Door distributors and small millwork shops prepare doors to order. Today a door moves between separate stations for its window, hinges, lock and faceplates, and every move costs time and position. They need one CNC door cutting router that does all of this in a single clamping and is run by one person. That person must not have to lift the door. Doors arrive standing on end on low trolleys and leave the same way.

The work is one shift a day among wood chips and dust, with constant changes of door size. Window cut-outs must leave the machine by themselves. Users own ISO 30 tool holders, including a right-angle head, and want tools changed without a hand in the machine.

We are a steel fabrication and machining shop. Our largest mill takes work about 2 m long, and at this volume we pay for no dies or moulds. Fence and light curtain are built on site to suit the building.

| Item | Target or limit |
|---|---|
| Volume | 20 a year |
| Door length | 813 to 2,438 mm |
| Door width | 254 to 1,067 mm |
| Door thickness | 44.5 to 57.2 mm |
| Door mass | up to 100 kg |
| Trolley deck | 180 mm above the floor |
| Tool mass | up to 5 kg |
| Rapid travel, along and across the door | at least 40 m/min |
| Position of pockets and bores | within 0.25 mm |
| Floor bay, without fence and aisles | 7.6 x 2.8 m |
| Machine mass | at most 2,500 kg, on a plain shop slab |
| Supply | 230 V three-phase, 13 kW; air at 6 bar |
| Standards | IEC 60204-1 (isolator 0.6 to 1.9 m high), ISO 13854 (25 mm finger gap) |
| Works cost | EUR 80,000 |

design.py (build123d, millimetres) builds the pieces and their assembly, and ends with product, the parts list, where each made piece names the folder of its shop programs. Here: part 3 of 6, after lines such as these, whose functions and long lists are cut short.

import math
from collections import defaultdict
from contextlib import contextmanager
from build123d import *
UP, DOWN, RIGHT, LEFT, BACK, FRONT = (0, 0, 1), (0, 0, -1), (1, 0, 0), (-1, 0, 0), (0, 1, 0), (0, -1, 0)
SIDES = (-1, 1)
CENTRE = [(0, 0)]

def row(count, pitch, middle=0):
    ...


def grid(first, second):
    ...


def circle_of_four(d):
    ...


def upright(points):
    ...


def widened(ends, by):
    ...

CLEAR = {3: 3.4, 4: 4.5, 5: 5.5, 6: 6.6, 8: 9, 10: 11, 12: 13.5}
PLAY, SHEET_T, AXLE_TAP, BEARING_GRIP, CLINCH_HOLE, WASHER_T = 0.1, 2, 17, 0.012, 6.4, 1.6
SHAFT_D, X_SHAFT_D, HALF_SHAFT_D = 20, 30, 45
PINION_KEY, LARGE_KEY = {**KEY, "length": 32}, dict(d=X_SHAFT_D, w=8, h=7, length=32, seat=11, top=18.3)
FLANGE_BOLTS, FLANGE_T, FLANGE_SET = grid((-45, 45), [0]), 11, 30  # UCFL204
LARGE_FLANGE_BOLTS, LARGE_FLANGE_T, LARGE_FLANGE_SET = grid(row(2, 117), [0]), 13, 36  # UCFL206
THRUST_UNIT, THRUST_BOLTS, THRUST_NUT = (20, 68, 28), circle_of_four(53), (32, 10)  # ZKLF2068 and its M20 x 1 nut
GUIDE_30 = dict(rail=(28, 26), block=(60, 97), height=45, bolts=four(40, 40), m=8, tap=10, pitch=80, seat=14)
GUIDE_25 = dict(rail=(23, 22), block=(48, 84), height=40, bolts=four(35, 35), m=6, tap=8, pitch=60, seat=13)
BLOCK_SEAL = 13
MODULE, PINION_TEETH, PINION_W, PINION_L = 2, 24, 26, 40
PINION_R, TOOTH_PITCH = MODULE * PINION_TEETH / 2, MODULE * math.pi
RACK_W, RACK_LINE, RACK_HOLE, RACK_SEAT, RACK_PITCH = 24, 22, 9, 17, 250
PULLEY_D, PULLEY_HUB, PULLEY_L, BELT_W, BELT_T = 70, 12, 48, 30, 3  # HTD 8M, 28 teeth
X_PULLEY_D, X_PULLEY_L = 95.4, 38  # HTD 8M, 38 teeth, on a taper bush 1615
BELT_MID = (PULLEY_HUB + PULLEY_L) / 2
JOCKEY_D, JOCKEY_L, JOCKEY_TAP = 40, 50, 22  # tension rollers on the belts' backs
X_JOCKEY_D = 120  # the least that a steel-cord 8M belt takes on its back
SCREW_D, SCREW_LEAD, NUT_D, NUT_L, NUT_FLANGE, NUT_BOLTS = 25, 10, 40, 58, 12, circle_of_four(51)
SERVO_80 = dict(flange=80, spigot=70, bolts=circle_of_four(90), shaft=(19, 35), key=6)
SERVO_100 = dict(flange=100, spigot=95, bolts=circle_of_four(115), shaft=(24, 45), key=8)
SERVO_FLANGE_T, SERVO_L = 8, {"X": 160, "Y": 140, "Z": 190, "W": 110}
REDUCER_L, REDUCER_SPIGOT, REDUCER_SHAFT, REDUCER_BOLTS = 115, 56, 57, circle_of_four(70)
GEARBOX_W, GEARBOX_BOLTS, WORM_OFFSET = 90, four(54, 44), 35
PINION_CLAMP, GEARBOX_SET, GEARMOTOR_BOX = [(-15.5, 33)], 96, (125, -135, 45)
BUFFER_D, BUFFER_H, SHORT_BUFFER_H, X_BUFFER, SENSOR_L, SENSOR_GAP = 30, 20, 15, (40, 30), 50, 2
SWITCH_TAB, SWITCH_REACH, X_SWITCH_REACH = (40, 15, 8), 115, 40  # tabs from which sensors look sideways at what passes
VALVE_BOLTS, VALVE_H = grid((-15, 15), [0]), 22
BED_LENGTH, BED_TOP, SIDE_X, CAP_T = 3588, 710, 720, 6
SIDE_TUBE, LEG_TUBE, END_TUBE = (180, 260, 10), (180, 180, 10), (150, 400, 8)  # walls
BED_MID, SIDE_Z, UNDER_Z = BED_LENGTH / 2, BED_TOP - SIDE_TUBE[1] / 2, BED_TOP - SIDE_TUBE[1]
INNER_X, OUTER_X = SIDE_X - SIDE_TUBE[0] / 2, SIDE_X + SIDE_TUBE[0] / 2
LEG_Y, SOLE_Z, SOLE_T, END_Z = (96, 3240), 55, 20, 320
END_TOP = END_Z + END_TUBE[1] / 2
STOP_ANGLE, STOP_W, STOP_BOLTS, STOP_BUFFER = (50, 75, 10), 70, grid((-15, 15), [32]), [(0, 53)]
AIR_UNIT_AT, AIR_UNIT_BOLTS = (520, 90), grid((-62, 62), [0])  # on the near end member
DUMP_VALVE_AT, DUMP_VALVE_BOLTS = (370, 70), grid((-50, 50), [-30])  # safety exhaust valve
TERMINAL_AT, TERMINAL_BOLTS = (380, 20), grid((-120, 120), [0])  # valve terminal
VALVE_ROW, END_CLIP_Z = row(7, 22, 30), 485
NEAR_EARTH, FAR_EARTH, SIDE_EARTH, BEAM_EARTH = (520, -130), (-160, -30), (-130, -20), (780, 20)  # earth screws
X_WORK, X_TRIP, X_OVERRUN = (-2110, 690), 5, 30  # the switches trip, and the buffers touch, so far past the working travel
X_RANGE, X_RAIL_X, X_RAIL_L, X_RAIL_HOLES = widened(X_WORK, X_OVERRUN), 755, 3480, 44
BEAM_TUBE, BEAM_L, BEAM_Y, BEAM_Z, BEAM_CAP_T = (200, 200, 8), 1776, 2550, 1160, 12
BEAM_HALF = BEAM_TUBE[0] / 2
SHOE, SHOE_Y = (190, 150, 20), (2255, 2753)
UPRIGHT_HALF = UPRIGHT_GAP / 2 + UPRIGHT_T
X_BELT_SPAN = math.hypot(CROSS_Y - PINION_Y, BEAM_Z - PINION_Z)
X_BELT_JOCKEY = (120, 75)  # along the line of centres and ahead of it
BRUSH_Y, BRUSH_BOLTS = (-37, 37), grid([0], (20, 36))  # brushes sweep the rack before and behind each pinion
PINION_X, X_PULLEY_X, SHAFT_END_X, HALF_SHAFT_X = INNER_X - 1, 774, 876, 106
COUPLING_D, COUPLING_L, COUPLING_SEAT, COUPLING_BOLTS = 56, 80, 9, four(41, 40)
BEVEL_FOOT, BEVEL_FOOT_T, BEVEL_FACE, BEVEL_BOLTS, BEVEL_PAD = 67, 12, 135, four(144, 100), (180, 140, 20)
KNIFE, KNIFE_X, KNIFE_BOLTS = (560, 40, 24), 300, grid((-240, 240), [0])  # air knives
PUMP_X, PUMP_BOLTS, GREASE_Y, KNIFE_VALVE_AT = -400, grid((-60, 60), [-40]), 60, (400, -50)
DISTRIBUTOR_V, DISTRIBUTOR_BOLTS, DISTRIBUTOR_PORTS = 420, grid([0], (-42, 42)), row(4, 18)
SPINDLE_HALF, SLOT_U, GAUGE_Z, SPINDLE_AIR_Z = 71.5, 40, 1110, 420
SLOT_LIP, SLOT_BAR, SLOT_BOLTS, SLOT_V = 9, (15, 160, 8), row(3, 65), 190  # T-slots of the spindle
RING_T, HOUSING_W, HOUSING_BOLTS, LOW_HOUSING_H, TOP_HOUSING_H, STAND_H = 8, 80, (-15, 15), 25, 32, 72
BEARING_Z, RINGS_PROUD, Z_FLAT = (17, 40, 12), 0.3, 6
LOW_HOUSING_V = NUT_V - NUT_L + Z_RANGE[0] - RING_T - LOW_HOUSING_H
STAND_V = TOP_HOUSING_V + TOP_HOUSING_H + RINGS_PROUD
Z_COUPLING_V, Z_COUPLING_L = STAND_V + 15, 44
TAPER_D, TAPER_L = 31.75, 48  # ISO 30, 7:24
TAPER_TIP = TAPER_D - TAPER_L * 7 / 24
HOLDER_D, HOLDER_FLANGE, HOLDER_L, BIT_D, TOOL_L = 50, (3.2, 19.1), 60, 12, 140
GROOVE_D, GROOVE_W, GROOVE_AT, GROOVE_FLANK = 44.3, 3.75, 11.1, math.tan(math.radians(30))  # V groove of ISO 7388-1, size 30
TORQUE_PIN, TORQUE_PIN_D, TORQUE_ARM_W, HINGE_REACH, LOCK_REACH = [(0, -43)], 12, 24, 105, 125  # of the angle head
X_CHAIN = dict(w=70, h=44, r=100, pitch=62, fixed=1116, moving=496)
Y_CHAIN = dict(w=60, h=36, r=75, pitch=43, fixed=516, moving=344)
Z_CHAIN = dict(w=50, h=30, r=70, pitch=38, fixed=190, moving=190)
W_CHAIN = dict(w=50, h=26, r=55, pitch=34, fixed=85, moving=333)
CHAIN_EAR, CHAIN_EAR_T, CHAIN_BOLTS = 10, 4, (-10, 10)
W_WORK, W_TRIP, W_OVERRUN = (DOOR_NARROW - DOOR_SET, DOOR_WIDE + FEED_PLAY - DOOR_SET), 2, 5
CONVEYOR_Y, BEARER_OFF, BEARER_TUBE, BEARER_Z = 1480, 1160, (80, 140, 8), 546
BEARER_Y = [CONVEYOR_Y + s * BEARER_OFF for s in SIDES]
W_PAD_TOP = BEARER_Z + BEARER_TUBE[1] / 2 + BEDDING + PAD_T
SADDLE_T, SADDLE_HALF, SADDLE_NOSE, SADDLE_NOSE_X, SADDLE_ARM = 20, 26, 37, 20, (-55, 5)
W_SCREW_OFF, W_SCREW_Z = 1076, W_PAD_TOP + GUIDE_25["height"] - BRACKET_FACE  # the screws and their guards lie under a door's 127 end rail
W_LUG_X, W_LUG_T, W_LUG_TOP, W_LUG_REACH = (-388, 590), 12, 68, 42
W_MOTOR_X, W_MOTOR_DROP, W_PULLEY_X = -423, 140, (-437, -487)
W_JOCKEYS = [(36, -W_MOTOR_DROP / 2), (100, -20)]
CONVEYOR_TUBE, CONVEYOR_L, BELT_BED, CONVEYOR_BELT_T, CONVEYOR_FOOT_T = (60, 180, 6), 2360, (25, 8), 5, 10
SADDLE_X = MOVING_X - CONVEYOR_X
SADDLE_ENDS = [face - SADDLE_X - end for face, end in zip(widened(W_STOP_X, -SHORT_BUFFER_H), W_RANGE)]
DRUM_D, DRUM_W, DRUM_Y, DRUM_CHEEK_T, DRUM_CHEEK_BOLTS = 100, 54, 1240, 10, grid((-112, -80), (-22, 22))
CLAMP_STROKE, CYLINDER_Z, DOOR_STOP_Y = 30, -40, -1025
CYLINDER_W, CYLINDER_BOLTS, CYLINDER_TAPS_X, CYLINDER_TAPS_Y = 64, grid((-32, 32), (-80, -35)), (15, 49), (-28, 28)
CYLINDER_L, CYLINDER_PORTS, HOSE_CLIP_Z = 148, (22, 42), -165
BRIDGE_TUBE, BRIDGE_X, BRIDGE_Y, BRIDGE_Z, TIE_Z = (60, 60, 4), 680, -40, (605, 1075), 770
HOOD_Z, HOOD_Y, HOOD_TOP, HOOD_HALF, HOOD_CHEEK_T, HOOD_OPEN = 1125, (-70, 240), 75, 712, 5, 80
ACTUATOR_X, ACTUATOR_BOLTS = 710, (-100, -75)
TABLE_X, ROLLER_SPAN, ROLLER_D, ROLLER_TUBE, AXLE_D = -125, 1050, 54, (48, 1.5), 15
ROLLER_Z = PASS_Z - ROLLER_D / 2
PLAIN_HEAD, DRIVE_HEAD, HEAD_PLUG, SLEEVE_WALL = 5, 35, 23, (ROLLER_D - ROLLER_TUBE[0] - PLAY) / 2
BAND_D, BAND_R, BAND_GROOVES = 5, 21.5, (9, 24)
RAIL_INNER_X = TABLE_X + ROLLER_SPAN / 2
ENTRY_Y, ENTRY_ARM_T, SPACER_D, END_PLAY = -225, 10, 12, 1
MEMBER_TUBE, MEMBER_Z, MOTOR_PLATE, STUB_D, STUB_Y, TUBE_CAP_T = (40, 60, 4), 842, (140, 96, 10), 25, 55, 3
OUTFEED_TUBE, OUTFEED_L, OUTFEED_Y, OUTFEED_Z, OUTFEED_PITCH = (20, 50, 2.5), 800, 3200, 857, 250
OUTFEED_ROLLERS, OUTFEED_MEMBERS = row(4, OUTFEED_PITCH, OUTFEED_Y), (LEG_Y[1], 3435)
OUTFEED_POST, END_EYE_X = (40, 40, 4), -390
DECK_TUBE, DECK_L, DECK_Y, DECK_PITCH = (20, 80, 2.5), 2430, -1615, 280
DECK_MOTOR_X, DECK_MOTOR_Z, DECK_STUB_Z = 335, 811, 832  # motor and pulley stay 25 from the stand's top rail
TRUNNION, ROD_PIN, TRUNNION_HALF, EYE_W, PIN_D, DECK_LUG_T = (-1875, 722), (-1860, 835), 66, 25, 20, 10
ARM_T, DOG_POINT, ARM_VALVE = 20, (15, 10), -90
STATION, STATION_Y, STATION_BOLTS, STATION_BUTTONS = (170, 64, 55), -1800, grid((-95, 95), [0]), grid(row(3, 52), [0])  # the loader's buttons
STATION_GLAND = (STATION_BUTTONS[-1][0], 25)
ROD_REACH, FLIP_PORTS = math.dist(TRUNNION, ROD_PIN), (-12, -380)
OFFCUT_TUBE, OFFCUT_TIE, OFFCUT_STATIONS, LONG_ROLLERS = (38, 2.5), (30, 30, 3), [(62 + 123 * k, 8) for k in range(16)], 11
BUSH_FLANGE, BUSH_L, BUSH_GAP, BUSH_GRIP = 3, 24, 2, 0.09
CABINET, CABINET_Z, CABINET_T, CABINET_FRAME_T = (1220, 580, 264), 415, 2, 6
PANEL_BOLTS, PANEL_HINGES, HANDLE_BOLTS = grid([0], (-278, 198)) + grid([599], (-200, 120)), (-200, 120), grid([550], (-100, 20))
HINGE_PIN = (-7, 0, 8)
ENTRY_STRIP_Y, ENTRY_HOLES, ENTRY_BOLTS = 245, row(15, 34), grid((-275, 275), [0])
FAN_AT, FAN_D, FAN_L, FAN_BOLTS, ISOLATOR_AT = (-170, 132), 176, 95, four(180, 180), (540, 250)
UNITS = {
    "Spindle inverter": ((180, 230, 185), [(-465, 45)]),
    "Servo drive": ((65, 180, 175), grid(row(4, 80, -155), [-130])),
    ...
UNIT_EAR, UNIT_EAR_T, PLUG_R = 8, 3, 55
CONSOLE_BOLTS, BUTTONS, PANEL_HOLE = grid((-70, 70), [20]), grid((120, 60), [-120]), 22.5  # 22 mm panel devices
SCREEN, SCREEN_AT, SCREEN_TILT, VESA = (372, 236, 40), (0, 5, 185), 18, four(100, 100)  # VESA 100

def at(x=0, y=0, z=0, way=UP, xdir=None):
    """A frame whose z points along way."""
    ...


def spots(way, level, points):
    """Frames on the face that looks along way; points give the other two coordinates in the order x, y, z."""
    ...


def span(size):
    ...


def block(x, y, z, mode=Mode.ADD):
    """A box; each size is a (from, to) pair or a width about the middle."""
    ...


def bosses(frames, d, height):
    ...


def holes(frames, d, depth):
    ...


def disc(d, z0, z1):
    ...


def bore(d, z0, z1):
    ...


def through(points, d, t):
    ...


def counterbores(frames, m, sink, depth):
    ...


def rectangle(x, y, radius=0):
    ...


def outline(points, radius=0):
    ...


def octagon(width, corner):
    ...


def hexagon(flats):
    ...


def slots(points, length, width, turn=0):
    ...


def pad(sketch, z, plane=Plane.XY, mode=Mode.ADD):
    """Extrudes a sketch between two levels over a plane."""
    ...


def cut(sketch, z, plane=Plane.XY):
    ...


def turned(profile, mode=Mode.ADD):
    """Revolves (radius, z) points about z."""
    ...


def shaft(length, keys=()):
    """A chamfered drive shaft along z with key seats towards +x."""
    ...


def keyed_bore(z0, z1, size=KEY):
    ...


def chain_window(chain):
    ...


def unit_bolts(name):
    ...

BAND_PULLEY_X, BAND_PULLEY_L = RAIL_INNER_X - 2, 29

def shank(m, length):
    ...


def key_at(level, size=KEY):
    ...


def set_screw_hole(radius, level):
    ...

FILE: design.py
def make_pinion():
    base = PINION_R * math.cos(math.radians(20))

    def half_angle(r):
        involute = [math.tan(a) - a for a in (math.acos(min(base / r, 1)), math.radians(20))]
        return math.pi / 2 / PINION_TEETH - involute[0] + involute[1]

    radii = [PINION_R - 1.25 * MODULE, base, *row(4, 0.9, PINION_R + 0.65)]
    tooth = [(r, -half_angle(r)) for r in radii] + [(r, half_angle(r)) for r in radii[::-1]]
    turns = [2 * math.pi * k / PINION_TEETH for k in range(PINION_TEETH)]
    with BuildPart() as p:
        pad(outline([(r * math.cos(t + a), r * math.sin(t + a)) for t in turns for r, a in tooth]), (0, PINION_W))
        disc(44, PINION_W, PINION_L)
        keyed_bore(0, PINION_L)
        block((-22, 0), 1.5, (PINION_W, PINION_L), Mode.SUBTRACT)
        block((-22, 0), (0, 22), (PINION_W, PINION_W + 1), Mode.SUBTRACT)
        counterbores(spots(BACK, 22, PINION_CLAMP), 6, 15, 22)
        holes(spots(BACK, 0, PINION_CLAMP), 6, 22)
    return p.part


def make_pulley():
    with BuildPart() as p:
        disc(44, 0, PULLEY_HUB)
        disc(PULLEY_D, PULLEY_HUB, PULLEY_L)
        disc(PULLEY_D + 8, PULLEY_HUB, PULLEY_HUB + 2)
        disc(PULLEY_D + 8, PULLEY_L - 2, PULLEY_L)
        keyed_bore(0, PULLEY_L)
        set_screw_hole(22, PULLEY_HUB / 2)
    return p.part


def make_bushed_pulley():
    """Its slit taper bush grips the shaft without play."""
    with BuildPart() as p:
        disc(X_PULLEY_D, 0, X_PULLEY_L)
        for level in (0, X_PULLEY_L - 2):
            disc(X_PULLEY_D + 6, level, level + 2)
        keyed_bore(0, X_PULLEY_L, LARGE_KEY)
        block((-28.5, 0), 1.5, (0, X_PULLEY_L), Mode.SUBTRACT)
        turned([(28, 0), (28.5, 0), (28.5, 2), (28, 2)], Mode.SUBTRACT)
        holes(spots(DOWN, 0, grid([0], (-28, 28))), 9.5, 4)
    return p.part


def make_rack_brush():
    """On the upright's inner face, level with the pinion's axis; y is up."""
    tips, reach = MODULE - PINION_R + 0.5, X_RAIL_X - UPRIGHT_HALF - INNER_X
    with BuildPart() as p:
        block(14, (0, 44), (0, 3))
        block(14, (0, 10), (0, reach))
        block(8, (tips, 0), (reach - RACK_W, reach))
        through(BRUSH_BOLTS, CLEAR[5], 3)
    return p.part


def make_jockey_hub():
    with BuildPart() as p:
        disc(20, 0, JOCKEY_L)
        disc(30, 24, 32)
        bore(10, 0, JOCKEY_TAP)
    return p.part


def make_large_jockey_hub():
    return make_jockey_hub()


def jockey_roller(d):
    with BuildPart() as p:
        disc(d, 7, JOCKEY_L - 1)
        bore(20 + PLAY, 0, JOCKEY_L)
        bore(30 + PLAY, 24 - PLAY / 2, 32 + PLAY / 2)
    return p.part


def make_jockey_roller():
    return jockey_roller(JOCKEY_D)


def make_large_jockey_roller():
    return jockey_roller(X_JOCKEY_D)


def flat_belt(centres, d, t, width):
    """Round two wheels, at the origin and along x."""
    with BuildPart() as p:
        pad(slots([(centres / 2, 0)], centres + d + 2 * t, d + 2 * t), width)
        cut(slots([(centres / 2, 0)], centres + d, d), width)
    return p.part


def belt_loop(centres, r, jockey, jockey_r):
    """The area inside a line round two wheels, which a roller pushes in from its own side."""
    side, roller = math.copysign(1, jockey[1]), Vector(*jockey)
    with BuildSketch() as loop:
        with BuildLine():
            Line((0, -side * r), (centres, -side * r))
            touches = []
            for s, hub in zip(SIDES, (Vector(0, 0), Vector(centres, 0))):
                wrap = math.degrees(math.acos((r + jockey_r) / (roller - hub).length))
                normal = (roller - hub).normalized().rotate(Axis.Z, -s * side * wrap)
                touches.append(roller - normal * jockey_r)
                ThreePointArc(hub - (0, side * r), hub + (s * r, 0), hub + normal * r)
                Line(hub + normal * r, touches[-1])
            ThreePointArc(touches[0], roller - (0, side * jockey_r), touches[1])
        make_face()
    return loop.sketch


def timing_belt(centres, d, jockey, jockey_d=JOCKEY_D):
    with BuildPart() as p:
        pad(belt_loop(centres, d / 2 + BELT_T, jockey, jockey_d / 2), BELT_W)
        cut(belt_loop(centres, d / 2, jockey, jockey_d / 2 + BELT_T), BELT_W)
    return p.part


def make_x_belt():
    return timing_belt(X_BELT_SPAN, X_PULLEY_D, X_BELT_JOCKEY, X_JOCKEY_D)


def make_w_motor_belt():
    return timing_belt(W_MOTOR_DROP, PULLEY_D, (W_MOTOR_DROP + W_JOCKEYS[0][1], -W_JOCKEYS[0][0]))


def make_w_link_belt():
    return timing_belt(2 * W_SCREW_OFF, PULLEY_D, W_JOCKEYS[1])


def make_conveyor_belt():
    return flat_belt(2 * DRUM_Y, DRUM_D, CONVEYOR_BELT_T, BELT_BED[0])


def round_band(centres):
    with BuildPart() as p:
        with BuildLine() as path:
            Line((0, BAND_R), (centres, BAND_R))
            ThreePointArc((centres, BAND_R), (centres + BAND_R, 0), (centres, -BAND_R))
            Line((centres, -BAND_R), (0, -BAND_R))
            ThreePointArc((0, -BAND_R), (-BAND_R, 0), (0, BAND_R))
        with BuildSketch(Plane.YZ):
            with Locations((BAND_R, 0)):
                Circle(BAND_D / 2)
        sweep(path=path.wire())
    return p.part


def make_deck_band():
    return round_band(DECK_PITCH)


def make_deck_drive_band():
    return round_band(math.hypot(DECK_PITCH / 2, ROLLER_Z - DECK_MOTOR_Z))


def make_outfeed_band():
    return round_band(OUTFEED_PITCH)


def make_outfeed_drive_band():
    return round_band(math.hypot(OUTFEED_PITCH / 2, ROLLER_Z - OUTFEED_Z))


def band_grooves(shift=0):
    root = BAND_R - BAND_D / 2
    for level in BAND_GROOVES:
        z = level - shift
        turned([(root, z - 2.2), (root + 6, z - 3.6), (root + 6, z + 3.6), (root, z + 2.2)], Mode.SUBTRACT)


def make_band_pulley():
    with BuildPart() as p:
        disc(ROLLER_TUBE[0], 0, BAND_PULLEY_L)
        band_grooves(RAIL_INNER_X - BAND_PULLEY_X)
        keyed_bore(0, BAND_PULLEY_L)
        set_screw_hole(ROLLER_TUBE[0] / 2, BAND_PULLEY_L / 2)
    return p.part


def roller_head(length):
    """Pressed into the tube; z = 0 is the side rail's face."""
    disc(ROLLER_TUBE[0], 2, length)
    disc(ROLLER_TUBE[0] - 2 * ROLLER_TUBE[1] + BUSH_GRIP, length, length + HEAD_PLUG)
    bore(22, 2, length + HEAD_PLUG)
    bore(32, length + 6, length + 15)


def roller_race(length, start=0):
    with BuildPart() as p:
        disc(18, start, length + HEAD_PLUG)
        disc(32 - PLAY, length + 6 + PLAY / 2, length + 15 - PLAY / 2)
        bore(AXLE_D + 0.03, 0, length + HEAD_PLUG)
    return p.part


def make_plain_head():
    with BuildPart() as p:
        roller_head(PLAIN_HEAD)
    return p.part


def make_grooved_head():
    with BuildPart() as p:
        roller_head(DRIVE_HEAD)
        band_grooves()
    return p.part


def make_plain_head_race():
    return roller_race(PLAIN_HEAD, END_PLAY)


def make_grooved_head_race():
    return roller_race(DRIVE_HEAD)


def make_offcut_head():
    """Pressed into the tube; z = 0 is its outer face."""
    d, wall = OFFCUT_TUBE
    with BuildPart() as p:
        disc(d, 0, BUSH_FLANGE)
        disc(d - 2 * wall + BUSH_GRIP, BUSH_FLANGE, BUSH_L)
        bore(16, 0, BUSH_L)
        bore(26, 6, 14)
    return p.part


def make_offcut_head_race():
    with BuildPart() as p:
        disc(14, 0, BUSH_L - 4)
        disc(26 - PLAY, 6 + PLAY / 2, 14 - PLAY / 2)
        bore(10 - BEARING_GRIP, 0, BUSH_L)
    return p.part


def ball_nut():
    with BuildPart() as p:
        disc(NUT_D, -NUT_L, 0)
        disc(62, 0, NUT_FLANGE)
        bore(SCREW_D + PLAY, -NUT_L, NUT_FLANGE)
        through(NUT_BOLTS, CLEAR[6], NUT_FLANGE)
    return p.part


def make_z_ball_nut():
    return ball_nut()


def make_w_ball_nut():
    return ball_nut()


def make_z_ball_screw():
    """Heights from the beam's axis."""
    low, shoulder = LOW_HOUSING_V + LOW_HOUSING_H - 0.5, STAND_V - 2 * BEARING_Z[2]
    with BuildPart() as p:
        disc(SCREW_D, low, shoulder)
        disc(BEARING_Z[0], low - BEARING_Z[2], Z_COUPLING_V)
        disc(14, Z_COUPLING_V, STAND_V + STAND_H - SERVO_80["shaft"][1] - 1)
        block(14, (-7, -Z_FLAT), (Z_COUPLING_V + 2, Z_COUPLING_V + 14), Mode.SUBTRACT)
    return p.part


W_SCREW_X = W_PULLEY_X[1] - PULLEY_L
W_SCREW_L = W_LUG_X[1] + THRUST_NUT[1] + 2 - W_SCREW_X
W_KEYS = [x - BELT_MID - W_SCREW_X for x in W_PULLEY_X]


def make_w_ball_screw():
    """Locked in the thrust bearing at its right end; the left journal slides to suit the lugs."""
    with BuildPart() as p:
        shaft(W_SCREW_L, W_KEYS)
        disc(SCREW_D, W_LUG_X[0] - W_SCREW_X, W_LUG_X[1] - THRUST_UNIT[2] - W_SCREW_X)
    return p.part


def make_bearing_nut():
    with BuildPart() as p:
        disc(28, 0, 13)
        block(24, 24, (0, 13), Mode.INTERSECT)
        bore(BEARING_Z[0], 0, 13)
        set_screw_hole(12, 6.5)
    return p.part


def make_z_coupling():
    with BuildPart() as p:
        disc(33, 0, 16)
        disc(29, 16, Z_COUPLING_L - 16)
        disc(33, Z_COUPLING_L - 16, Z_COUPLING_L)
        bore(14, 0, Z_COUPLING_L)
        bore(SERVO_80["shaft"][0], 21.5, Z_COUPLING_L)
        cut(Rot(0, 0, 180) * servo_key(SERVO_80, 0.3), (21.5, Z_COUPLING_L))
        for level in (8, Z_COUPLING_L - 8):
            set_screw_hole(16.5, level)
    return p.part


def coupling_half(s):
    """One shell of a split coupling, on the +x (s = 1) or -x side."""
    disc(COUPLING_D, *span(COUPLING_L))
    block(tuple(sorted((s * 0.75, s * COUPLING_D))), COUPLING_D, COUPLING_L, Mode.INTERSECT)
    keyed_bore(*span(COUPLING_L), LARGE_KEY)


def make_shaft_coupling():
    with BuildPart() as p:
        coupling_half(1)
        counterbores(spots(RIGHT, COUPLING_D / 2, COUPLING_BOLTS), 6, COUPLING_D / 2 - COUPLING_SEAT, COUPLING_D / 2)
    return p.part


def make_coupling_cap():
    with BuildPart() as p:
        coupling_half(-1)
        holes(spots(RIGHT, 0, COUPLING_BOLTS), 6, COUPLING_D / 2)
    return p.part


def servo_case(size, length):
    """Stator housing with encoder cap and plug; the flange is z = 0."""
    w = size["flange"]
    with BuildPart() as p:
        pad(rectangle(w, w, 4), (0, SERVO_FLANGE_T))
        pad(octagon(w, 0.32 * w), (SERVO_FLANGE_T, length - 30))
        disc(0.85 * w, length - 30, length)
        disc(size["spigot"], -3, 0)
        block(24, (w / 2, w / 2 + 26), (length - 62, length - 36))
        bosses([at(0, w / 2 + 14, length - 36)], 22, 30)
        through(size["bolts"], CLEAR[6], SERVO_FLANGE_T)
        bore(size["shaft"][0] + PLAY, -3, 15)
        bore(w / 2 + PLAY, 15, length - 40)
    return p.part


def servo_key(size, play=0):
    """The section of the motor shaft's key, or of its keyway."""
    return rectangle((0, size["shaft"][0] / 2 + 2.5 + play), size["key"])


def servo_rotor(size, length):
    with BuildPart() as p:
        disc(size["shaft"][0], -size["shaft"][1], 16)
        pad(servo_key(size), (2 - size["shaft"][1], -8))
        disc(size["flange"] / 2, 15 + PLAY / 2, length - 40 - PLAY / 2)
    return p.part


def make_x_servo():
    return servo_case(SERVO_100, SERVO_L["X"])


def make_x_servo_rotor():
    return servo_rotor(SERVO_100, SERVO_L["X"])


def make_y_servo():
    return servo_case(SERVO_80, SERVO_L["Y"])


def make_y_servo_rotor():
    return servo_rotor(SERVO_80, SERVO_L["Y"])


def make_z_servo():
    return servo_case(SERVO_80, SERVO_L["Z"])


def make_z_servo_rotor():
    return servo_rotor(SERVO_80, SERVO_L["Z"])


def make_w_servo():
    return servo_case(SERVO_80, SERVO_L["W"])


def make_w_servo_rotor():
    return servo_rotor(SERVO_80, SERVO_L["W"])


def make_reducer():
    """In-line planetary gearbox; its output face is z = 0."""
    with BuildPart() as p:
        disc(REDUCER_SPIGOT, -3, 0)
        disc(80, 0, 85)
        pad(rectangle(80, 80, 4), (85, REDUCER_L))
        bore(SHAFT_D + PLAY, -3, 15)
        bore(50 + PLAY, 15, 100)
        bore(40, 100, REDUCER_L)
        bore(SERVO_80["spigot"] + PLAY, REDUCER_L - 4, REDUCER_L)
        holes(spots(DOWN, 0, REDUCER_BOLTS) + spots(UP, REDUCER_L, SERVO_80["bolts"]), 6, 14)
    return p.part

def make_reducer_output():
    with BuildPart() as p:
        disc(SHAFT_D, -REDUCER_SHAFT, 16)
        disc(50, 15 + PLAY / 2, 60)
        key_at(PINION_L / 2 - REDUCER_SHAFT, PINION_KEY)
    return p.part


def make_reducer_input():
    with BuildPart() as p:
        disc(50, 60 + PLAY, 100 - PLAY / 2)
        disc(36, 99, 108)
        bore(SERVO_80["shaft"][0], REDUCER_L - SERVO_80["shaft"][1], 108)
        cut(servo_key(SERVO_80, 0.3), (REDUCER_L - SERVO_80["shaft"][1], 108))
    return p.part


def make_x_reducer():
    """Right-angle planetary gearbox: the output runs along z, the motor sits on +x."""
    with BuildPart() as p:
        pad(octagon(110, 8), 110)
        block((-BEVEL_FOOT, BEVEL_FOOT_T - BEVEL_FOOT), 130, 170)
        bosses(spots(RIGHT, 55, CENTRE), 90, 55)
        pad(rectangle(100, 100, 4), (110, BEVEL_FACE), Plane.YZ)
        bore(X_SHAFT_D + PLAY, -55, 55)
        bore(48 + PLAY, -35, 35)
        holes(spots(RIGHT, 120, CENTRE), 50 + PLAY, 100)
        holes(spots(RIGHT, BEVEL_FACE, CENTRE), 44, 15)
        holes(spots(RIGHT, BEVEL_FACE, CENTRE), SERVO_100["spigot"] + PLAY, 4)
        holes(spots(RIGHT, BEVEL_FACE, SERVO_100["bolts"]), 6, 14)
        holes(spots(LEFT, -BEVEL_FOOT, upright(BEVEL_BOLTS)), CLEAR[8], BEVEL_FOOT_T)
    return p.part


def make_x_reducer_output():
    with BuildPart() as p:
        disc(X_SHAFT_D, 1 - HALF_SHAFT_X, HALF_SHAFT_X - 1)
        disc(48, PLAY / 2 - 35, 35 - PLAY / 2)
        for s in SIDES:
            key_at(s * (HALF_SHAFT_X - COUPLING_L / 4), LARGE_KEY)
    return p.part


def make_x_reducer_input():
    with BuildPart() as p:
        bosses(spots(RIGHT, 24.1, CENTRE), 50, 95.8)
        bosses(spots(RIGHT, 119, CENTRE), 40, 9)
        holes(spots(RIGHT, BEVEL_FACE, CENTRE), *SERVO_100["shaft"])
        cut(servo_key(SERVO_100, 0.3), (BEVEL_FACE - SERVO_100["shaft"][1], BEVEL_FACE), Plane.YZ)
    return p.part


def make_gearmotor():
    """Worm gearbox with a hollow shaft along z; the motor points along -y."""
    motor = Plane.XZ * Pos(WORM_OFFSET, GEARBOX_W / 2)
    with BuildPart() as p:
        with BuildSketch(Plane(motor).offset(85)):
            Circle(53)
            with PolarLocations(54, 20):
                Rectangle(12, 3)
        extrude(amount=150)
        bosses([motor * Pos(0, 0, 45)], 70, 30)
        bosses([motor * Pos(0, 0, 75)], 120, 10)
        bosses([motor * Pos(0, 0, 235)], 120, 60)
        block((WORM_OFFSET + 45, GEARMOTOR_BOX[0]), (-175, -95), (10, 80))
        pad(rectangle((-45, 70), 90, 10), (0, GEARBOX_W))
        bore(34 + PLAY, 0, GEARBOX_W)
        bore(56 + PLAY, 30, 60)
        through(GEARBOX_BOLTS, CLEAR[6], GEARBOX_W)
    return p.part


def make_gearmotor_hub():
    with BuildPart() as p:
        disc(34, 1, GEARBOX_W + 12)
        disc(56, 30 + PLAY / 2, 60 - PLAY / 2)
        keyed_bore(1, GEARBOX_W + 12)
        set_screw_hole(17, GEARBOX_SET)
    return p.part


# Seats of the switches that report where the air axes stand
CYLINDER_SWITCHES = [at(CYLINDER_W / 2, s * CYLINDER_L / 2, -42, (0, s, 0), DOWN) for s in SIDES]
RAM_SWITCHES = [at(-56, 18, -350, LEFT, UP), at(-56, -18, -50, LEFT, DOWN)]
HOOD_SWITCH, SWITCH_L = at(-75, 30, 12, BACK), 36


def make_cylinder_switch():
    """Its lead leaves along +x."""
    with BuildPart() as p:
        block((-4, SWITCH_L), 8, (0, 2))
        block((4, SWITCH_L), 8, (0, 7))
        through(CENTRE, CLEAR[3], 2)
    return p.part


def make_guided_cylinder():
    """Its back is x = 0; z = 0 is the top of its plate, retracted."""
    middle = CYLINDER_W / 2
    with BuildPart() as p:
        pad(rectangle((0, CYLINDER_W), CYLINDER_L, 3), (-95, -20))
        holes(spots(UP, -20, grid([middle], (-55, 55))), 25 + PLAY, 75)
        holes(spots(UP, -20, [(middle, 0)]), 20 + PLAY, 30)
        holes(spots(UP, -70 + CLAMP_STROKE, [(middle, 0)]), 50, 15 + CLAMP_STROKE)
        holes(spots(RIGHT, CYLINDER_W, CYLINDER_BOLTS), CLEAR[6], CYLINDER_W)
        bosses(spots(DOWN, -95, grid(CYLINDER_PORTS, [0])), 12, 18)
        holes(CYLINDER_SWITCHES, 3, 6)
    return p.part


def make_guided_cylinder_rod():
    middle = CYLINDER_W / 2
    with BuildPart() as p:
        pad(rectangle((2, CYLINDER_W - 2), CYLINDER_L - 2, 3), (-16, 0))
        bosses(spots(DOWN, -16, grid([middle], (-55, 55))), 25, 78)
        bosses(spots(DOWN, -16, [(middle, 0)]), 20, 54)
        bosses(spots(DOWN, -70, [(middle, 0)]), 50 - PLAY, 15)
        holes(spots(UP, 0, grid(CYLINDER_TAPS_X, CYLINDER_TAPS_Y)), 8, 16)
    return p.part


def make_flip_cylinder():
    with BuildPart() as p:
        pad(rectangle(110, 110, 10), (-28, 25))
        pad(octagon(112, 22), (-362, -28))
        pad(rectangle(110, 110, 10), (-400, -362))
        bosses(spots(RIGHT, -TRUNNION_HALF + 0.5, CENTRE), 36, 2 * TRUNNION_HALF - 1)
        bosses(spots(FRONT, -55, grid([0], FLIP_PORTS)), 18, 16)
        holes(spots(RIGHT, TRUNNION_HALF, CENTRE) + spots(LEFT, -TRUNNION_HALF, CENTRE), DOG_POINT[0] + PLAY, DOG_POINT[1] + 1)
        bore(100, -360, -35)
        bore(25 + PLAY, -35, 25)
        holes(RAM_SWITCHES, 3, 5)
    return p.part


def make_flip_cylinder_rod():
    eye = spots(RIGHT, -EYE_W / 2, [(0, ROD_REACH)])
    with BuildPart() as p:
        disc(100 - PLAY, -355, -330)
        disc(25, -330, ROD_REACH - 40)
        disc(20, ROD_REACH - 40, ROD_REACH)
        bosses(eye, 50, EYE_W)
        holes([eye[0] * Pos(0, 0, EYE_W)], PIN_D, EYE_W)
    return p.part


def make_hood_actuator():
    """The shaft leaves along +x; the face is x = 0."""
    foot = BRIDGE_Z[1] - HOOD_Z
    with BuildPart() as p:
        pad(rectangle(60, (foot, 35), 4), (-115, 0), Plane.YZ)
        holes(spots(RIGHT, 0, CENTRE), 18 + PLAY, 20)
        holes(spots(RIGHT, -20, CENTRE), 44 + PLAY, 70)
        holes(spots(DOWN, foot, grid(ACTUATOR_BOLTS, [0])), 6, 13)
        holes([HOOD_SWITCH], 3, 6)
    return p.part


def make_hood_actuator_shaft():
    with BuildPart() as p:
        bosses(spots(LEFT, -20 - PLAY / 2, CENTRE), 44, 70 - PLAY)
        bosses(spots(LEFT, HOOD_HALF - ACTUATOR_X - END_PLAY, CENTRE), 18, 30)
        block((0, 9), 12, 12)
    return p.part


# ---------------------------------------------------------------- spindle and tools, bought; z = 0 is the gauge line

def taper(mode=Mode.ADD):
    turned([(0, 0), (TAPER_D / 2, 0), (TAPER_TIP / 2, TAPER_L), (0, TAPER_L)], mode)


def sunk_screws(frames, d):
    """Socket heads that lie just under a casing's face."""
    holes(frames, d + 1, 2)
    bosses([frame * Pos(0, 0, -2) for frame in frames], d, 1.5)
    for frame in frames:
        cut(hexagon(d / 2), (-3, 0), Plane(frame))


def make_spindle():
    w = 2 * SPINDLE_HALF
    with BuildPart() as p:
        disc(110, 11, 110)
        disc(133, 110, 123)
        turned([(54.4, 30), (55, 30), (55, 30.6), (54.4, 30.6)], Mode.SUBTRACT)  # seam of the nose cap
        for radius, level in ((45, 11), (61, 110)):
            sunk_screws([Rot(0, 0, turn) * at(radius, 0, level, DOWN) for turn in range(0, 360, 60)], 8.5)
        pad(outline([(w / 2, -42), (w / 2, 52), (54, w / 2), (-54, w / 2), (-w / 2, 52), (-w / 2, -42), (-42, -w / 2), (42, -w / 2)]), (123, 344))
        pad(octagon(w - 2, 32), (344, 465))
        pad(octagon(w + 1, 33) & rectangle(2 * w, (-w, -42)), (378, 452))  # cover round the air ports
        for turn in (-45, 45):
            sunk_screws([Rot(0, 0, turn) * spot for spot in spots(FRONT, -78.5, grid([0], (386, 444))) + spots(FRONT, -77.1, [(0, 354)])], 6)
        for x in SIDES:
            for y in row(8, 10):
                block(tuple(sorted((x * (w / 2 - 3), x * w))), (y - 2, y + 2), (140, 465), Mode.SUBTRACT)
            block((x * SLOT_U - 5.1, x * SLOT_U + 5.1), (w / 2 - SLOT_LIP, w), (110, 344), Mode.SUBTRACT)
            block((x * SLOT_U - 8.5, x * SLOT_U + 8.5), (w / 2 - 18, w / 2 - SLOT_LIP), (110, 344), Mode.SUBTRACT)
        bosses(spots(FRONT, 1 - w / 2, grid((-12, 12), [SPINDLE_AIR_Z])), 16, 28)
        with Locations(*spots(DOWN, 11, TORQUE_PIN)):
            CounterSinkHole((TORQUE_PIN_D + PLAY) / 2, TORQUE_PIN_D / 2 + 1, 15, 60)
        bore(60 + PLAY, 11, 130)
        bore(76 + PLAY, 130, 330)
    return p.part


def make_spindle_fan():
    with BuildPart() as p:
        with BuildSketch(Plane.XY.offset(465)):
            Circle(63)
            with PolarLocations(65, 32):
                Rectangle(8, 4)
        extrude(amount=70)
        bore(110, 529, 535)
    return p.part


def make_spindle_terminal_box():
    """With its two lids and the tool release button."""
    lid = SPINDLE_HALF + 48
    with BuildPart() as p:
        pad(rectangle(72, (178, 342), 5), (SPINDLE_HALF, lid), Plane.XZ)
        cut(rectangle(74, (176, 344)) - rectangle(70, (179, 341), 4), (lid - 15, lid - 14), Plane.XZ)
        block(72, (-lid, 1 - lid), (246, 247), Mode.SUBTRACT)
        sunk_screws(spots(FRONT, -lid, [(27, 187), (-27, 238), (0, 275), (0, 320)]), 6)
        bosses(spots(LEFT, -35, [(14 - lid, 265)]), 16, 4)
        bosses(spots(UP, 342, grid((-18, 18), [-SPINDLE_HALF - 26])), 24, 20)
    return p.part


def make_spindle_rotor():
    with BuildPart() as p:
        disc(60, 0, 131)
        disc(76, 130 + PLAY / 2, 330 - PLAY / 2)
        taper(Mode.SUBTRACT)
        bore(20, TAPER_L, 95)
        turned([(6.1, 62), (6.6, 60), (8, 60), (8, 95), (6.6, 95), (6.6, 66), (6.1, 65.5)])  # the drawbar's gripper catches the pull stud
        for turn in (0, 90):
            cut(slots(CENTRE, 18, 2, turn), (60, 93))
    return p.part


def holder_shank():
    (top, bottom), rim, root = HOLDER_FLANGE, HOLDER_D / 2, GROOVE_D / 2
    mouth = GROOVE_W / 2 + (rim - root) * GROOVE_FLANK
    taper()
    turned([(0, TAPER_L), (4.5, TAPER_L), (4.5, 64), (6.5, 66), (6.5, 70), (4.5, 72), (0, 72)])
    disc(TAPER_D, -top, 0)
    turned([(0, -top), (rim, -top), (rim, mouth - GROOVE_AT), (root, GROOVE_W / 2 - GROOVE_AT),
            (root, -GROOVE_W / 2 - GROOVE_AT), (rim, -mouth - GROOVE_AT), (rim, -bottom), (0, -bottom)])
    disc(40, -38, -bottom)


def make_tool_holder():
    with BuildPart() as p:
        holder_shank()
        turned([(0, -38), (25, -38), (25, 4 - HOLDER_L), (20, -HOLDER_L), (0, -HOLDER_L)])
        bore(BIT_D, -HOLDER_L, -25)
    return p.part


def make_router_bit():
    with BuildPart() as p:
        disc(BIT_D, -TOOL_L, -25)
        for s in SIDES:
            cut(outline([(s * 2, 0), (s * 7, s * -1), (s * 7, s * 7), (s * 2, s * 7)]), (-TOOL_L, 60 - TOOL_L))
    return p.part


def make_angle_head():
    """The short cutter mills hinge pockets in the datum edge, the long one bores the lock edge; the pin holds it against turning."""
    level = -105
    with BuildPart() as p:
        holder_shank()
        disc(64, -70, -27)
        block(TORQUE_ARM_W, (TORQUE_PIN[0][1] - 12, 0), (-40, -20))
        block(40, (0, 40), (-40, -20))  # the arm's clamp, too wide for the shelf's slot
        bosses(spots(UP, -20, TORQUE_PIN), TORQUE_PIN_D, 40)
        with Locations(*spots(UP, 22, TORQUE_PIN)):
            Cone(TORQUE_PIN_D / 2, TORQUE_PIN_D / 2 - 2, 4)
        pad(rectangle(56, (level - 26, -70), 12), 60, Plane.YZ)
        bosses(spots(RIGHT, -50, [(0, level)]), 32, 100)
        bosses(spots(RIGHT, -LOCK_REACH, [(0, level)]), BIT_D, LOCK_REACH + HINGE_REACH)
    return p.part


# ---------------------------------------------------------------- chains, sensors, valves and controls, bought

def chain_links(chain, moving):
    """The fixed run lies along -x from the origin; the bend rises in +z and leads to the moving run."""
    w, h, r, pitch = (chain[k] for k in ("w", "h", "r", "pitch"))
    length, level, outward = (chain["moving"], 2 * r, 1) if moving else (chain["fixed"], 0, -1)
    count = round(math.pi * r / pitch)
    joints = [Pos(-k * pitch, level) for k in range(length // pitch)] + [Pos(0, r) * Rot(0, 0, 180 * k / count) * Pos(0, -r) for k in range(1, count)]
    with BuildSketch() as wall:
        with Locations((0, r)):
            Circle(r + h / 2)
            Circle(r - h / 2, mode=Mode.SUBTRACT)
            Rectangle(2 * r, 4 * r, align=(Align.MIN, Align.CENTER), mode=Mode.INTERSECT)
        with Locations((-length / 2, level)):
            Rectangle(length, h)
        with Locations(*[joint * Pos(0, s * h / 2) for joint in joints for s in SIDES if abs(joint.position.Y - h / 2) > 0.4 * h]):
            Rectangle(3, h / 2, mode=Mode.SUBTRACT)
    with BuildSketch() as rungs:
        with Locations(*[joint * Pos(-pitch / 4, s * (h / 2 - 2.5)) for joint in joints for s in SIDES]):
            Rectangle(pitch / 3, 2.5)
    for s in SIDES:
        pad(wall.sketch, tuple(sorted((s * w / 2, s * (w / 2 - 4)))), Plane.XZ)
    pad(rungs.sketch, w - 8, Plane.XZ)
    block(4000, w, (h / 2 + 1, 4 * r) if moving else (-h, h / 2), Mode.INTERSECT)
    return -length, level, outward


def chain_flange(chain, end, level, outward):
    h = chain["h"]
    block((end, end + CHAIN_EAR_T), chain["w"], tuple(sorted((level - outward * h / 2, level + outward * (h / 2 + 2 * CHAIN_EAR)))))
    cut(Pos(0, level) * rectangle(*chain_window(chain)), (end, end + CHAIN_EAR_T), Plane.YZ)
    holes(chain_flange_bolts(chain, outward > 0), CLEAR[5], CHAIN_EAR_T)


def chain_flange_bolts(chain, moving):
    reach = chain["h"] / 2 + CHAIN_EAR
    return spots(RIGHT, CHAIN_EAR_T - chain["moving" if moving else "fixed"], grid(CHAIN_BOLTS, [2 * chain["r"] + reach if moving else -reach]))


def chain_foot_bolts(chain):
    return spots(UP, CHAIN_EAR_T - chain["h"] / 2, grid([-chain["fixed"] - CHAIN_EAR], CHAIN_BOLTS))


def chain_loop(chain):
    with BuildPart() as p:
        chain_flange(chain, *chain_links(chain, True))
    return p.part


def chain_run(chain):
    with BuildPart() as p:
        end, _, _ = chain_links(chain, False)
        block((end - 2 * CHAIN_EAR, end + CHAIN_EAR), chain["w"], (-chain["h"] / 2, CHAIN_EAR_T - chain["h"] / 2))
        holes(chain_foot_bolts(chain), CLEAR[5], CHAIN_EAR_T)
    return p.part


def make_x_chain_run():
    return chain_run(X_CHAIN)


def make_x_chain_loop():
    return chain_loop(X_CHAIN)


def make_y_chain_run():
    return chain_run(Y_CHAIN)


def make_y_chain_loop():
    return chain_loop(Y_CHAIN)


def make_w_chain_run():
    return chain_run(W_CHAIN)


def make_w_chain_loop():
    return chain_loop(W_CHAIN)


def make_z_chain_run():
    with BuildPart() as p:
        chain_flange(Z_CHAIN, *chain_links(Z_CHAIN, False))
    return p.part


def make_z_chain_loop():
    return chain_loop(Z_CHAIN)


def barrel_sensor():
    """M12 x 1; the face is z = 0."""
    with BuildPart() as p:
        disc(12, -SENSOR_L, -2)
        disc(10.5, -2, 0)
    return p.part


def make_limit_switch():
    return barrel_sensor()


def make_photocell():
    return barrel_sensor()


def make_touch_pad():
    with BuildPart() as p:
        turned(shank(8, 8) + [(20, 0), (20, 35), (8, 35), (8, 44), (12, 44), (12, 50), (0, 50)])
    return p.part


def make_air_knife():
    length, w, h = KNIFE
    with BuildPart() as p:
        pad(outline([(-w / 2, 0), (w / 2, 0), (w / 2, h - 10), (w / 2 - 10, h), (-w / 2, h)]), length, Plane.YZ)
        block(length - 20, (7, 8), (h - 8, h), Mode.SUBTRACT)
        counterbores(spots(UP, h, KNIFE_BOLTS), 6, 7, h)
    return p.part


def make_solenoid_valve():
    with BuildPart() as p:
        block(60, 32, (0, VALVE_H))
        block((-58, -30), 26, (1, VALVE_H + 8))
        through(VALVE_BOLTS, CLEAR[4], VALVE_H)
    return p.part


def make_flip_valve():
    with BuildPart() as p:
        block(60, 32, (0, VALVE_H))
        for coil in ((-58, -30), (30, 58)):
            block(coil, 26, (1, VALVE_H + 8))
        through(VALVE_BOLTS, CLEAR[4], VALVE_H)
    return p.part


def make_valve_terminal():
    with BuildPart() as p:
        block(260, 100, (0, 8))
        block(220, 100, (8, 35))
        for x in VALVE_ROW:
            block((x - 9, x + 9), 90, (35, 75))
        block((-110, -52), 100, (35, 65))
        through(TERMINAL_BOLTS, CLEAR[6], 8)
    return p.part


def make_air_unit():
    """Shut-off valve, filter regulator and pressure switch on a bracket; y is up."""
    with BuildPart() as p:
        block(144, 40, (0, 4))
        block(100, 50, (4, 60))
        bosses(spots(FRONT, -25, grid((-25, 25), [32])), 42, 95)
        bosses(spots(BACK, 25, [(25, 32)]), 36, 45)
        bosses(spots(UP, 60, [(25, 0)]), 42, 18)
        bosses(spots(RIGHT, 50, [(15, 42)]), 14, 30)  # nipple for the shop's hose
        holes(spots(RIGHT, 80, [(15, 42)]), 10, 30)
        through(AIR_UNIT_BOLTS, CLEAR[6], 4)
    return p.part


def make_dump_valve():
    """Two monitored valves in series, with their coils above and a silencer below; y is up."""
    with BuildPart() as p:
        block(116, (-42, -18), (0, 4))
        block(80, 90, (0, 62))
        for s in SIDES:
            block(tuple(sorted((s * 4, s * 36))), (45, 82), (10, 50))
        bosses(spots(FRONT, -45, [(-18, 36)]), 30, 60)
        through(DUMP_VALVE_BOLTS, CLEAR[6], 4)
    return p.part


def make_grease_pump():
    with BuildPart() as p:
        block(140, (-70, -10), (0, 4))
        block(96, (-70, -10), (4, 66))
        bosses(spots(BACK, -10, [(0, 35)]), 58, 90)
        through(PUMP_BOLTS, CLEAR[6], 4)
    return p.part


def make_grease_distributor():
    """One nipple feeds four lines; y is up."""
    with BuildPart() as p:
        block(16, 96, (0, VALVE_H))
        pad(Sketch() + [Pos(0, v) * hexagon(10) for v in DISTRIBUTOR_PORTS], (VALVE_H, VALVE_H + 8))
        bosses(spots(BACK, 48, [(0, VALVE_H / 2)]), 7, 12)
        through(DISTRIBUTOR_BOLTS, CLEAR[4], VALVE_H)
    return p.part


def plug_in_unit(name, fins=False):
    """Mounting ears, a case, and the plugs on its front."""
    w, h, d = UNITS[name][0]
    with BuildPart() as p:
        block(min(w, 40), h + 4 * UNIT_EAR, (0, UNIT_EAR_T))
        block(w, h, (0, d - 10))
        for y in row(3, h / 3):
            block(0.7 * w, (y - h / 10, y + h / 10), (d - 10, d))
        for x in row(int(w / 10) - 1, 10) if fins else ():
            block((x - 3, x + 3), h, (8, min(45, d - 14)), Mode.SUBTRACT)
        through(unit_bolts(name), CLEAR[5], UNIT_EAR_T)
    return p.part


def make_earth_lug():
    with BuildPart() as p:
        disc(12, 0, UNIT_EAR_T)
        block(8, (-24, 0), (0, UNIT_EAR_T))
        bore(CLEAR[5], 0, UNIT_EAR_T)
    return p.part


def make_entry_strip():
    with BuildPart() as p:
        pad(rectangle(570, 48, 5), (0, 8))
        through(grid(ENTRY_HOLES, [0]), 20, 8)
        through(ENTRY_BOLTS, CLEAR[5], 8)
    return p.part


def grille():
    pad(rectangle(204, 204, 6), (0, 6))
    cut(slots(grid([0], row(15, 11)), 160, 8), (0, 6))
    through(FAN_BOLTS, CLEAR[5], 6)


def make_outlet_filter():
    with BuildPart() as p:
        grille()
    return p.part


def make_filter_fan():
    with BuildPart() as p:
        grille()
        disc(FAN_D - 2, -FAN_L, 0)
        bore(FAN_D - 8, -FAN_L, 0)
        disc(45, -FAN_L, 0)
    return p.part


def make_hinge_pin_half():
    """The door's edge is x = 0 and the frame's face z = 0; the pin stands along y."""
    with BuildPart() as p:
        block((-13, -1), (-40, 0), (0, 8))
        bosses([at(*HINGE_PIN, FRONT)], 12, 40)
        bosses([at(*HINGE_PIN, BACK)], 7, 25)
    return p.part


def make_hinge_socket_half():
    with BuildPart() as p:
        block((-7, 8), (0, 40), (CABINET_T, 8))
        bosses([at(*HINGE_PIN, BACK)], 12, 40)
        holes([at(*HINGE_PIN, FRONT)], 7 + PLAY, 27)
    return p.part


def make_door_handle():
    (u, low), (_, high) = HANDLE_BOLTS
    with BuildPart() as p:
        bosses(spots(UP, 0, HANDLE_BOLTS), 12, 28)
        pad(slots([(u, (low + high) / 2)], high - low + 14, 14, 90), (28, 36))
        holes(spots(DOWN, 0, HANDLE_BOLTS), 5, 12)
    return p.part


def make_button_box():
    w, h, d = STATION
    with BuildPart() as p:
        pad(rectangle(w + 36, 24, 4), (0, 4))
        pad(rectangle(w, h, 6), (0, d))
        cut(rectangle(w - 6, h - 6, 3), (0, d - 3))
        bosses(spots(FRONT, -h / 2, [STATION_GLAND]), 16, 8)
        holes(spots(FRONT, -h / 2 - 8, [STATION_GLAND]), 7, 11)
        through(STATION_BUTTONS, PANEL_HOLE, d)
        through(STATION_BOLTS, CLEAR[4], 4)
    return p.part


def make_isolator():
    with BuildPart() as p:
        pad(rectangle(66, 66, 5), (0, 8))
        disc(50, 8, 20)
        block(56, 14, (20, 38))
        disc(22, -45, 0)
    return p.part


def make_mains_plug():
    with BuildPart() as p:
        turned([(0, 0), (22, 0), (26, 40), (40, 70), (40, 150), (PLUG_R, 150), (PLUG_R, 175), (35, 175), (35, 240), (31, 240), (31, 180), (0, 180)])
        bosses(spots(UP, 180, circle_of_four(36.5)), 8, 50)
    return p.part


def make_stop_button():
    with BuildPart() as p:
        turned([(0, -40), (11, -40), (11, 0), (15, 0), (15, 10), (10, 10), (10, 18), (20, 18), (20, 25), (14, 30), (0, 30)])
    return p.part


def make_start_button():
    with BuildPart() as p:
        turned([(0, -40), (11, -40), (11, 0), (15, 0), (15, 8), (11, 8), (11, 11), (0, 11)])
    return p.part


def make_panel_nut():
    with BuildPart() as p:
        pad(hexagon(28), (0, 6))
        bore(22, 0, 6)
    return p.part


SCREEN_FRAME = Pos(*SCREEN_AT) * Rot(90 - SCREEN_TILT, 0, 0)


def make_screen_stand():
    with BuildPart() as p:
        pad(rectangle(190, (-70, 70), 20), (0, 8))
        pad(outline([(28, 8), (66, 8), (36, 200), (10, 200), (0, 168), (18, 150)]), 60, Plane.YZ)
        cut(rectangle(200, 200), (0, 50), Plane(SCREEN_FRAME))
        pad(rectangle(120, 120, 8), (-4, 0), Plane(SCREEN_FRAME))
        holes([SCREEN_FRAME * spot for spot in spots(UP, 0, VESA)], CLEAR[4], 4)
        through(CONSOLE_BOLTS, CLEAR[6], 8)
        disc(22, -4, 0)  # cable bush
        bore(18, -4, 8)
    return p.part


def make_screen():
    w, h, d = SCREEN
    with BuildPart() as p:
        pad(rectangle(w - 70, h - 60, 12), (0, d / 2))
        pad(rectangle(w, h, 8), (d / 2, d))
        block(w - 44, h - 48, (d - 3, d), Mode.SUBTRACT)
        holes(spots(DOWN, 0, VESA), 4, 8)
    return p.part


def make_screen_glass():
    w, h, d = SCREEN
    with BuildPart() as p:
        block(w - 47, h - 51, (d - 3, d - 1))
    return p.part


def make_mouse():
    with BuildPart() as p:
        pad(rectangle(60, 105, 26), (0, 30))
        fillet(p.edges().group_by(Axis.Z)[-1], 18)
    return p.part


# ---------------------------------------------------------------- assembly: each call places copies and records the step

# Set screws, pivot screws and all screws on gantry, head, conveyors and rollers go in with thread locker.
PLACES, BODIES = defaultdict(list), defaultdict(list, base=[])
JOINS, JOINTS, COUPLES, STOPS, DRIVES, LOOPS = [], [], [], [], [], []
STEPS, CURRENT = [[]], ["base"]
FLIPPED = Rot(180, 0, 0)


def point(frame, x=0, y=0, z=0):
    return [round(c, 4) for c in (frame * Pos(x, y, z)).position]


def along(frame, way=UP):
    return [round(c, 6) for c in (frame * Pos(*way)).position - frame.position]


def place(piece, frame, body=None):
    PLACES[piece].append(frame)
    name = f"{piece}-{len(PLACES[piece])}"
    BODIES[body or CURRENT[-1]].append(name)
    return name


def step(names, way=UP, travel=40):
    STEPS[-1].append({"put": names, "from": list(way), "travel": travel})
    return names


def fit(piece, frame, way=None, travel=40, body=None):
    """One copy; it comes along its own z unless a way is given."""
    return step([place(piece, frame, body)], way or along(frame), travel)[0]


def fit_unit(parts, frame, way=None, travel=80):
    """The parts of one bought unit, {piece: body}."""
    return step([place(piece, frame, body) for piece, body in parts.items()], way or along(frame), travel)


def join(name, others, how):
    JOINS.extend([name, other, how] for other in others)
    return name


def weld(piece, frame, onto, way=None):
    """MIG fillet welds."""
    return join(fit(piece, frame, way), onto, "weld")


def brought(*moves):
    """The last step's further way, from its place outward."""
    last = STEPS[-1][-1]
    travel = last.pop("travel")
    last["path"] = [[c * travel for c in last.pop("from")], *map(list, moves)]


def screws(kind, m, length, frame, seats):
    frames = [frame * seat for seat in seats]
    return step([place(f"{kind} M{m}x{length}", f) for f in frames], along(frames[0]), length + 1)


def cap_screws(m, length, frame, level, points, way=UP):
    return screws("Cap screw", m, length, frame, spots(way, level, points))


def button_screws(m, length, frame, level, points, way=UP):
    return screws("Button screw", m, length, frame, spots(way, level, points))


def set_screw(frame, level, body=None, d=SHAFT_D):
    fit("Set screw", frame * at(0, d / 2 + 6, level, BACK), travel=14, body=body)


def key(frame, level, body=None, piece="Key"):
    fit(piece, frame * Pos(0, 0, level), along(frame, RIGHT), 8, body)


def belt(piece, first, second, axis=RIGHT):
    """Round two wheels, given by their centres. Bands and conveyor belts are spliced in place; toothed belts are endless and go on with their pulleys."""
    name = place(piece, at(*first, way=axis, xdir=tuple(b - a for a, b in zip(first, second))))
    STEPS[-1].append({"put": [name], "in_place": "wound"})
    return name


def jockey(name, carrier, frame, plate, way, spacer=False, kind="Jockey"):
    """A tension roller on a plate's face, screwed from behind through a slot."""
    if spacer:
        fit("Jockey spacer", frame, way, 250)
    hub = frame * Pos(0, 0, JOCKEY_L * spacer)
    fit_unit({f"{kind} hub": None, f"{kind} roller": name}, hub, way, 250)
    cap_screws(10, 80 if spacer else 30, frame, -plate, CENTRE, DOWN)
    hinge(name, carrier, point(hub), RIGHT)  # the belt's back turns it


def flange_bearing(frame, turning, travel=40):
    fit_unit({"Flange bearing": None, "Flange bearing ring": turning}, frame, travel=travel)
    screws("Hex bolt", 10, 20, frame, spots(UP, FLANGE_T, FLANGE_BOLTS))


def large_flange_bearing(frame, turning):
    fit_unit({"Large flange bearing": None, "Large flange bearing ring": turning}, frame, travel=48)
    screws("Hex bolt", 14, 30, frame, spots(UP, LARGE_FLANGE_T, LARGE_FLANGE_BOLTS))


@contextmanager
def on(body):
    CURRENT.append(body)
    yield
    CURRENT.pop()


@contextmanager
def bench(name, way=UP, travel=100):
    """What is built aside and then fitted as one."""
    STEPS.append([])
    yield
    steps = STEPS.pop()
    STEPS[-1].append({"group": name, "steps": steps})
    step(["@" + name], way, travel)


def hinge(name, carrier, centre, axis, **more):
    JOINTS.append({"name": name, "type": "hinge", "on": carrier, "moves": name, "at": list(centre), "axis": list(axis), **more})


def slide(name, carrier, moves, centre, axis, stroke, **more):
    JOINTS.append({"name": name, "type": "slide", "on": carrier, "moves": moves, "at": list(centre), "axis": list(axis), "range": list(stroke), **more})


def couple(follows, driver, between, **how):
    COUPLES.append({"follows": follows, "drive": driver, "between": between, **how})


def stop(joint, value, *between):
    STOPS.append({"joint": joint, "at": value, "between": list(between)})


def drive(joint, by, rated, peak, speed, brake=False):
    DRIVES.append({"joint": joint, "by": by, "rated": rated, "peak": peak, "speed": speed, "brake": brake})


def servo(axis, size, frame, carrier, screw_length=20):
    parts = fit_unit({f"{axis} servo": carrier, f"{axis} servo rotor": f"{axis} motor"}, frame)
    cap_screws(6, screw_length, frame, SERVO_FLANGE_T, size["bolts"])
    hinge(f"{axis} motor", carrier, point(frame), along(frame))
    return parts


def reducer(axis, frame, output, way=None, turn=0):
    name = f"{axis} reducer"
    step([place(name, frame), place(f"{name} input", frame, f"{axis} motor"), place(f"{name} output", frame * Rot(0, 0, turn), output)], way or along(frame), 80)


def geared(axis, output, ratio):
    couple(f"{axis} motor", output, [f"{axis} reducer input-1", f"{axis} reducer output-1"], ratio=ratio, unit=True)


def sensor(piece, frame, proud, way=None):
    """Screwed in until its face stands proud of the plate, and locked."""
    fit(piece, frame, way)
    fit("Sensor nut", frame * Pos(0, 0, -proud), travel=proud + 1)


def cylinder_switch(frame):
    fit("Cylinder switch", frame, travel=15)
    cap_screws(3, 6, frame, 2, CENTRE)


def washers(m, frame, level, points, way=UP, comes=None):
    step([place(f"Washer M{m}", frame * spot) for spot in spots(way, level, points)], comes or along(frame, way), 80 if comes else 12)


def clinch_nuts(sheet, frames):
    for frame in frames:
        join(fit("Clinch nut", frame), [sheet], "press")


def earth_lug(frame, sheet=0, way_in=()):
    """On a spot masked from paint; in sheet the screw comes from behind and takes a nut."""
    if sheet:
        button_screws(5, 12, frame, -sheet, CENTRE, DOWN)
    for piece, level in [("Earth lug", 0), ("Toothed washer", UNIT_EAR_T)] + [("Hex nut", UNIT_EAR_T + 1)] * bool(sheet):
        fit(piece, frame * Pos(0, 0, level))
        brought(*way_in)
    if not sheet:
        button_screws(5, 10, frame, UNIT_EAR_T + 1, CENTRE)


def cable_clips(onto, frames):
    for frame in frames:
        join(fit("Cable clip", frame, travel=10), [onto], "glue")


def end_stop(frame, rubber):
    fit("End stop", frame)
    cap_screws(8, 35, frame, STOP_ANGLE[2], STOP_BOLTS)
    return fit(rubber, frame * spots(BACK, STOP_ANGLE[2], STOP_BUFFER)[0], travel=10)


def feet(piece, m, points, sole_z):
    for x, y in points:
        with bench(f"{piece} {len(PLACES[piece]) + 1}", DOWN, 50):
            fit(piece, at(x, y))
            fit(f"Lock nut M{m}", at(x, y, sole_z - m / 2), travel=60)


def sideways(s, x, y, z, xdir=BACK):
    """A frame on the left (s = -1) or right side that looks outward."""
    return at(s * x, y, z, (s, 0, 0), xdir)


def upright_plate(s, x, t, y, z):
    """A plate across x that lies from x to x + t on either side."""
    return at(min(s * x, s * (x + t)), y, z, RIGHT)


DEGREES_PER_MM = math.degrees(1 / PINION_R)
W_SCREW_Y = [CONVEYOR_Y + s * W_SCREW_OFF for s in SIDES]
EARTHS = {"near end": at(NEAR_EARTH[0], LEG_Y[0] + END_TUBE[0] / 2, END_Z + NEAR_EARTH[1], BACK, LEFT),
          "far end": at(FAR_EARTH[0], LEG_Y[1] + FAR_EARTH[1], END_TOP),
          "side": at(OUTER_X, BED_MID + SIDE_EARTH[0], SIDE_Z + SIDE_EARTH[1], RIGHT),
          "gantry": at(BEAM_EARTH[0], BEAM_Y + BEAM_HALF, BEAM_Z + BEAM_EARTH[1], BACK, LEFT),
          "table": at(TABLE_X + TRUNNION_HALF + ARM_T, TRUNNION[0] + ARM_VALVE, TRUNNION[1], RIGHT)}

# The faces of the sensors: the X pair sees the steel of the right runner blocks, the W pair the far saddle's nose.
SENSOR_PROUD, X_BLOCK_STEEL = 10, GUIDE_30["block"][1] / 2 - BLOCK_SEAL
X_SWITCHES = [at(X_RAIL_X - GUIDE_30["block"][0] / 2 - SENSOR_GAP, y + end, BED_TOP + X_SWITCH_REACH, RIGHT)
              for y, end in zip(SHOE_Y, widened(X_WORK, X_TRIP + X_BLOCK_STEEL))]
W_SWITCHES = [at(SADDLE_X + edge + end, BEARER_Y[1] + SADDLE_NOSE + SENSOR_GAP, W_PAD_TOP + GUIDE_25["height"] + SADDLE_T / 2, FRONT)
              for edge, end in zip((SADDLE_NOSE_X, SADDLE_ENDS[1]), widened(W_WORK, W_TRIP))]
END_EYE = at(END_EYE_X, OUTFEED_MEMBERS[1] - MEMBER_TUBE[0] / 2 + SWITCH_REACH, MEMBER_Z - MEMBER_TUBE[1] / 2 + SENSOR_PROUD)
BEHIND_SENSOR, W_TAB_Y = Pos(0, 0, -SENSOR_PROUD - SWITCH_TAB[2]), BEARER_Y[1] + BEARER_TUBE[0] / 2 + SWITCH_TAB[2]
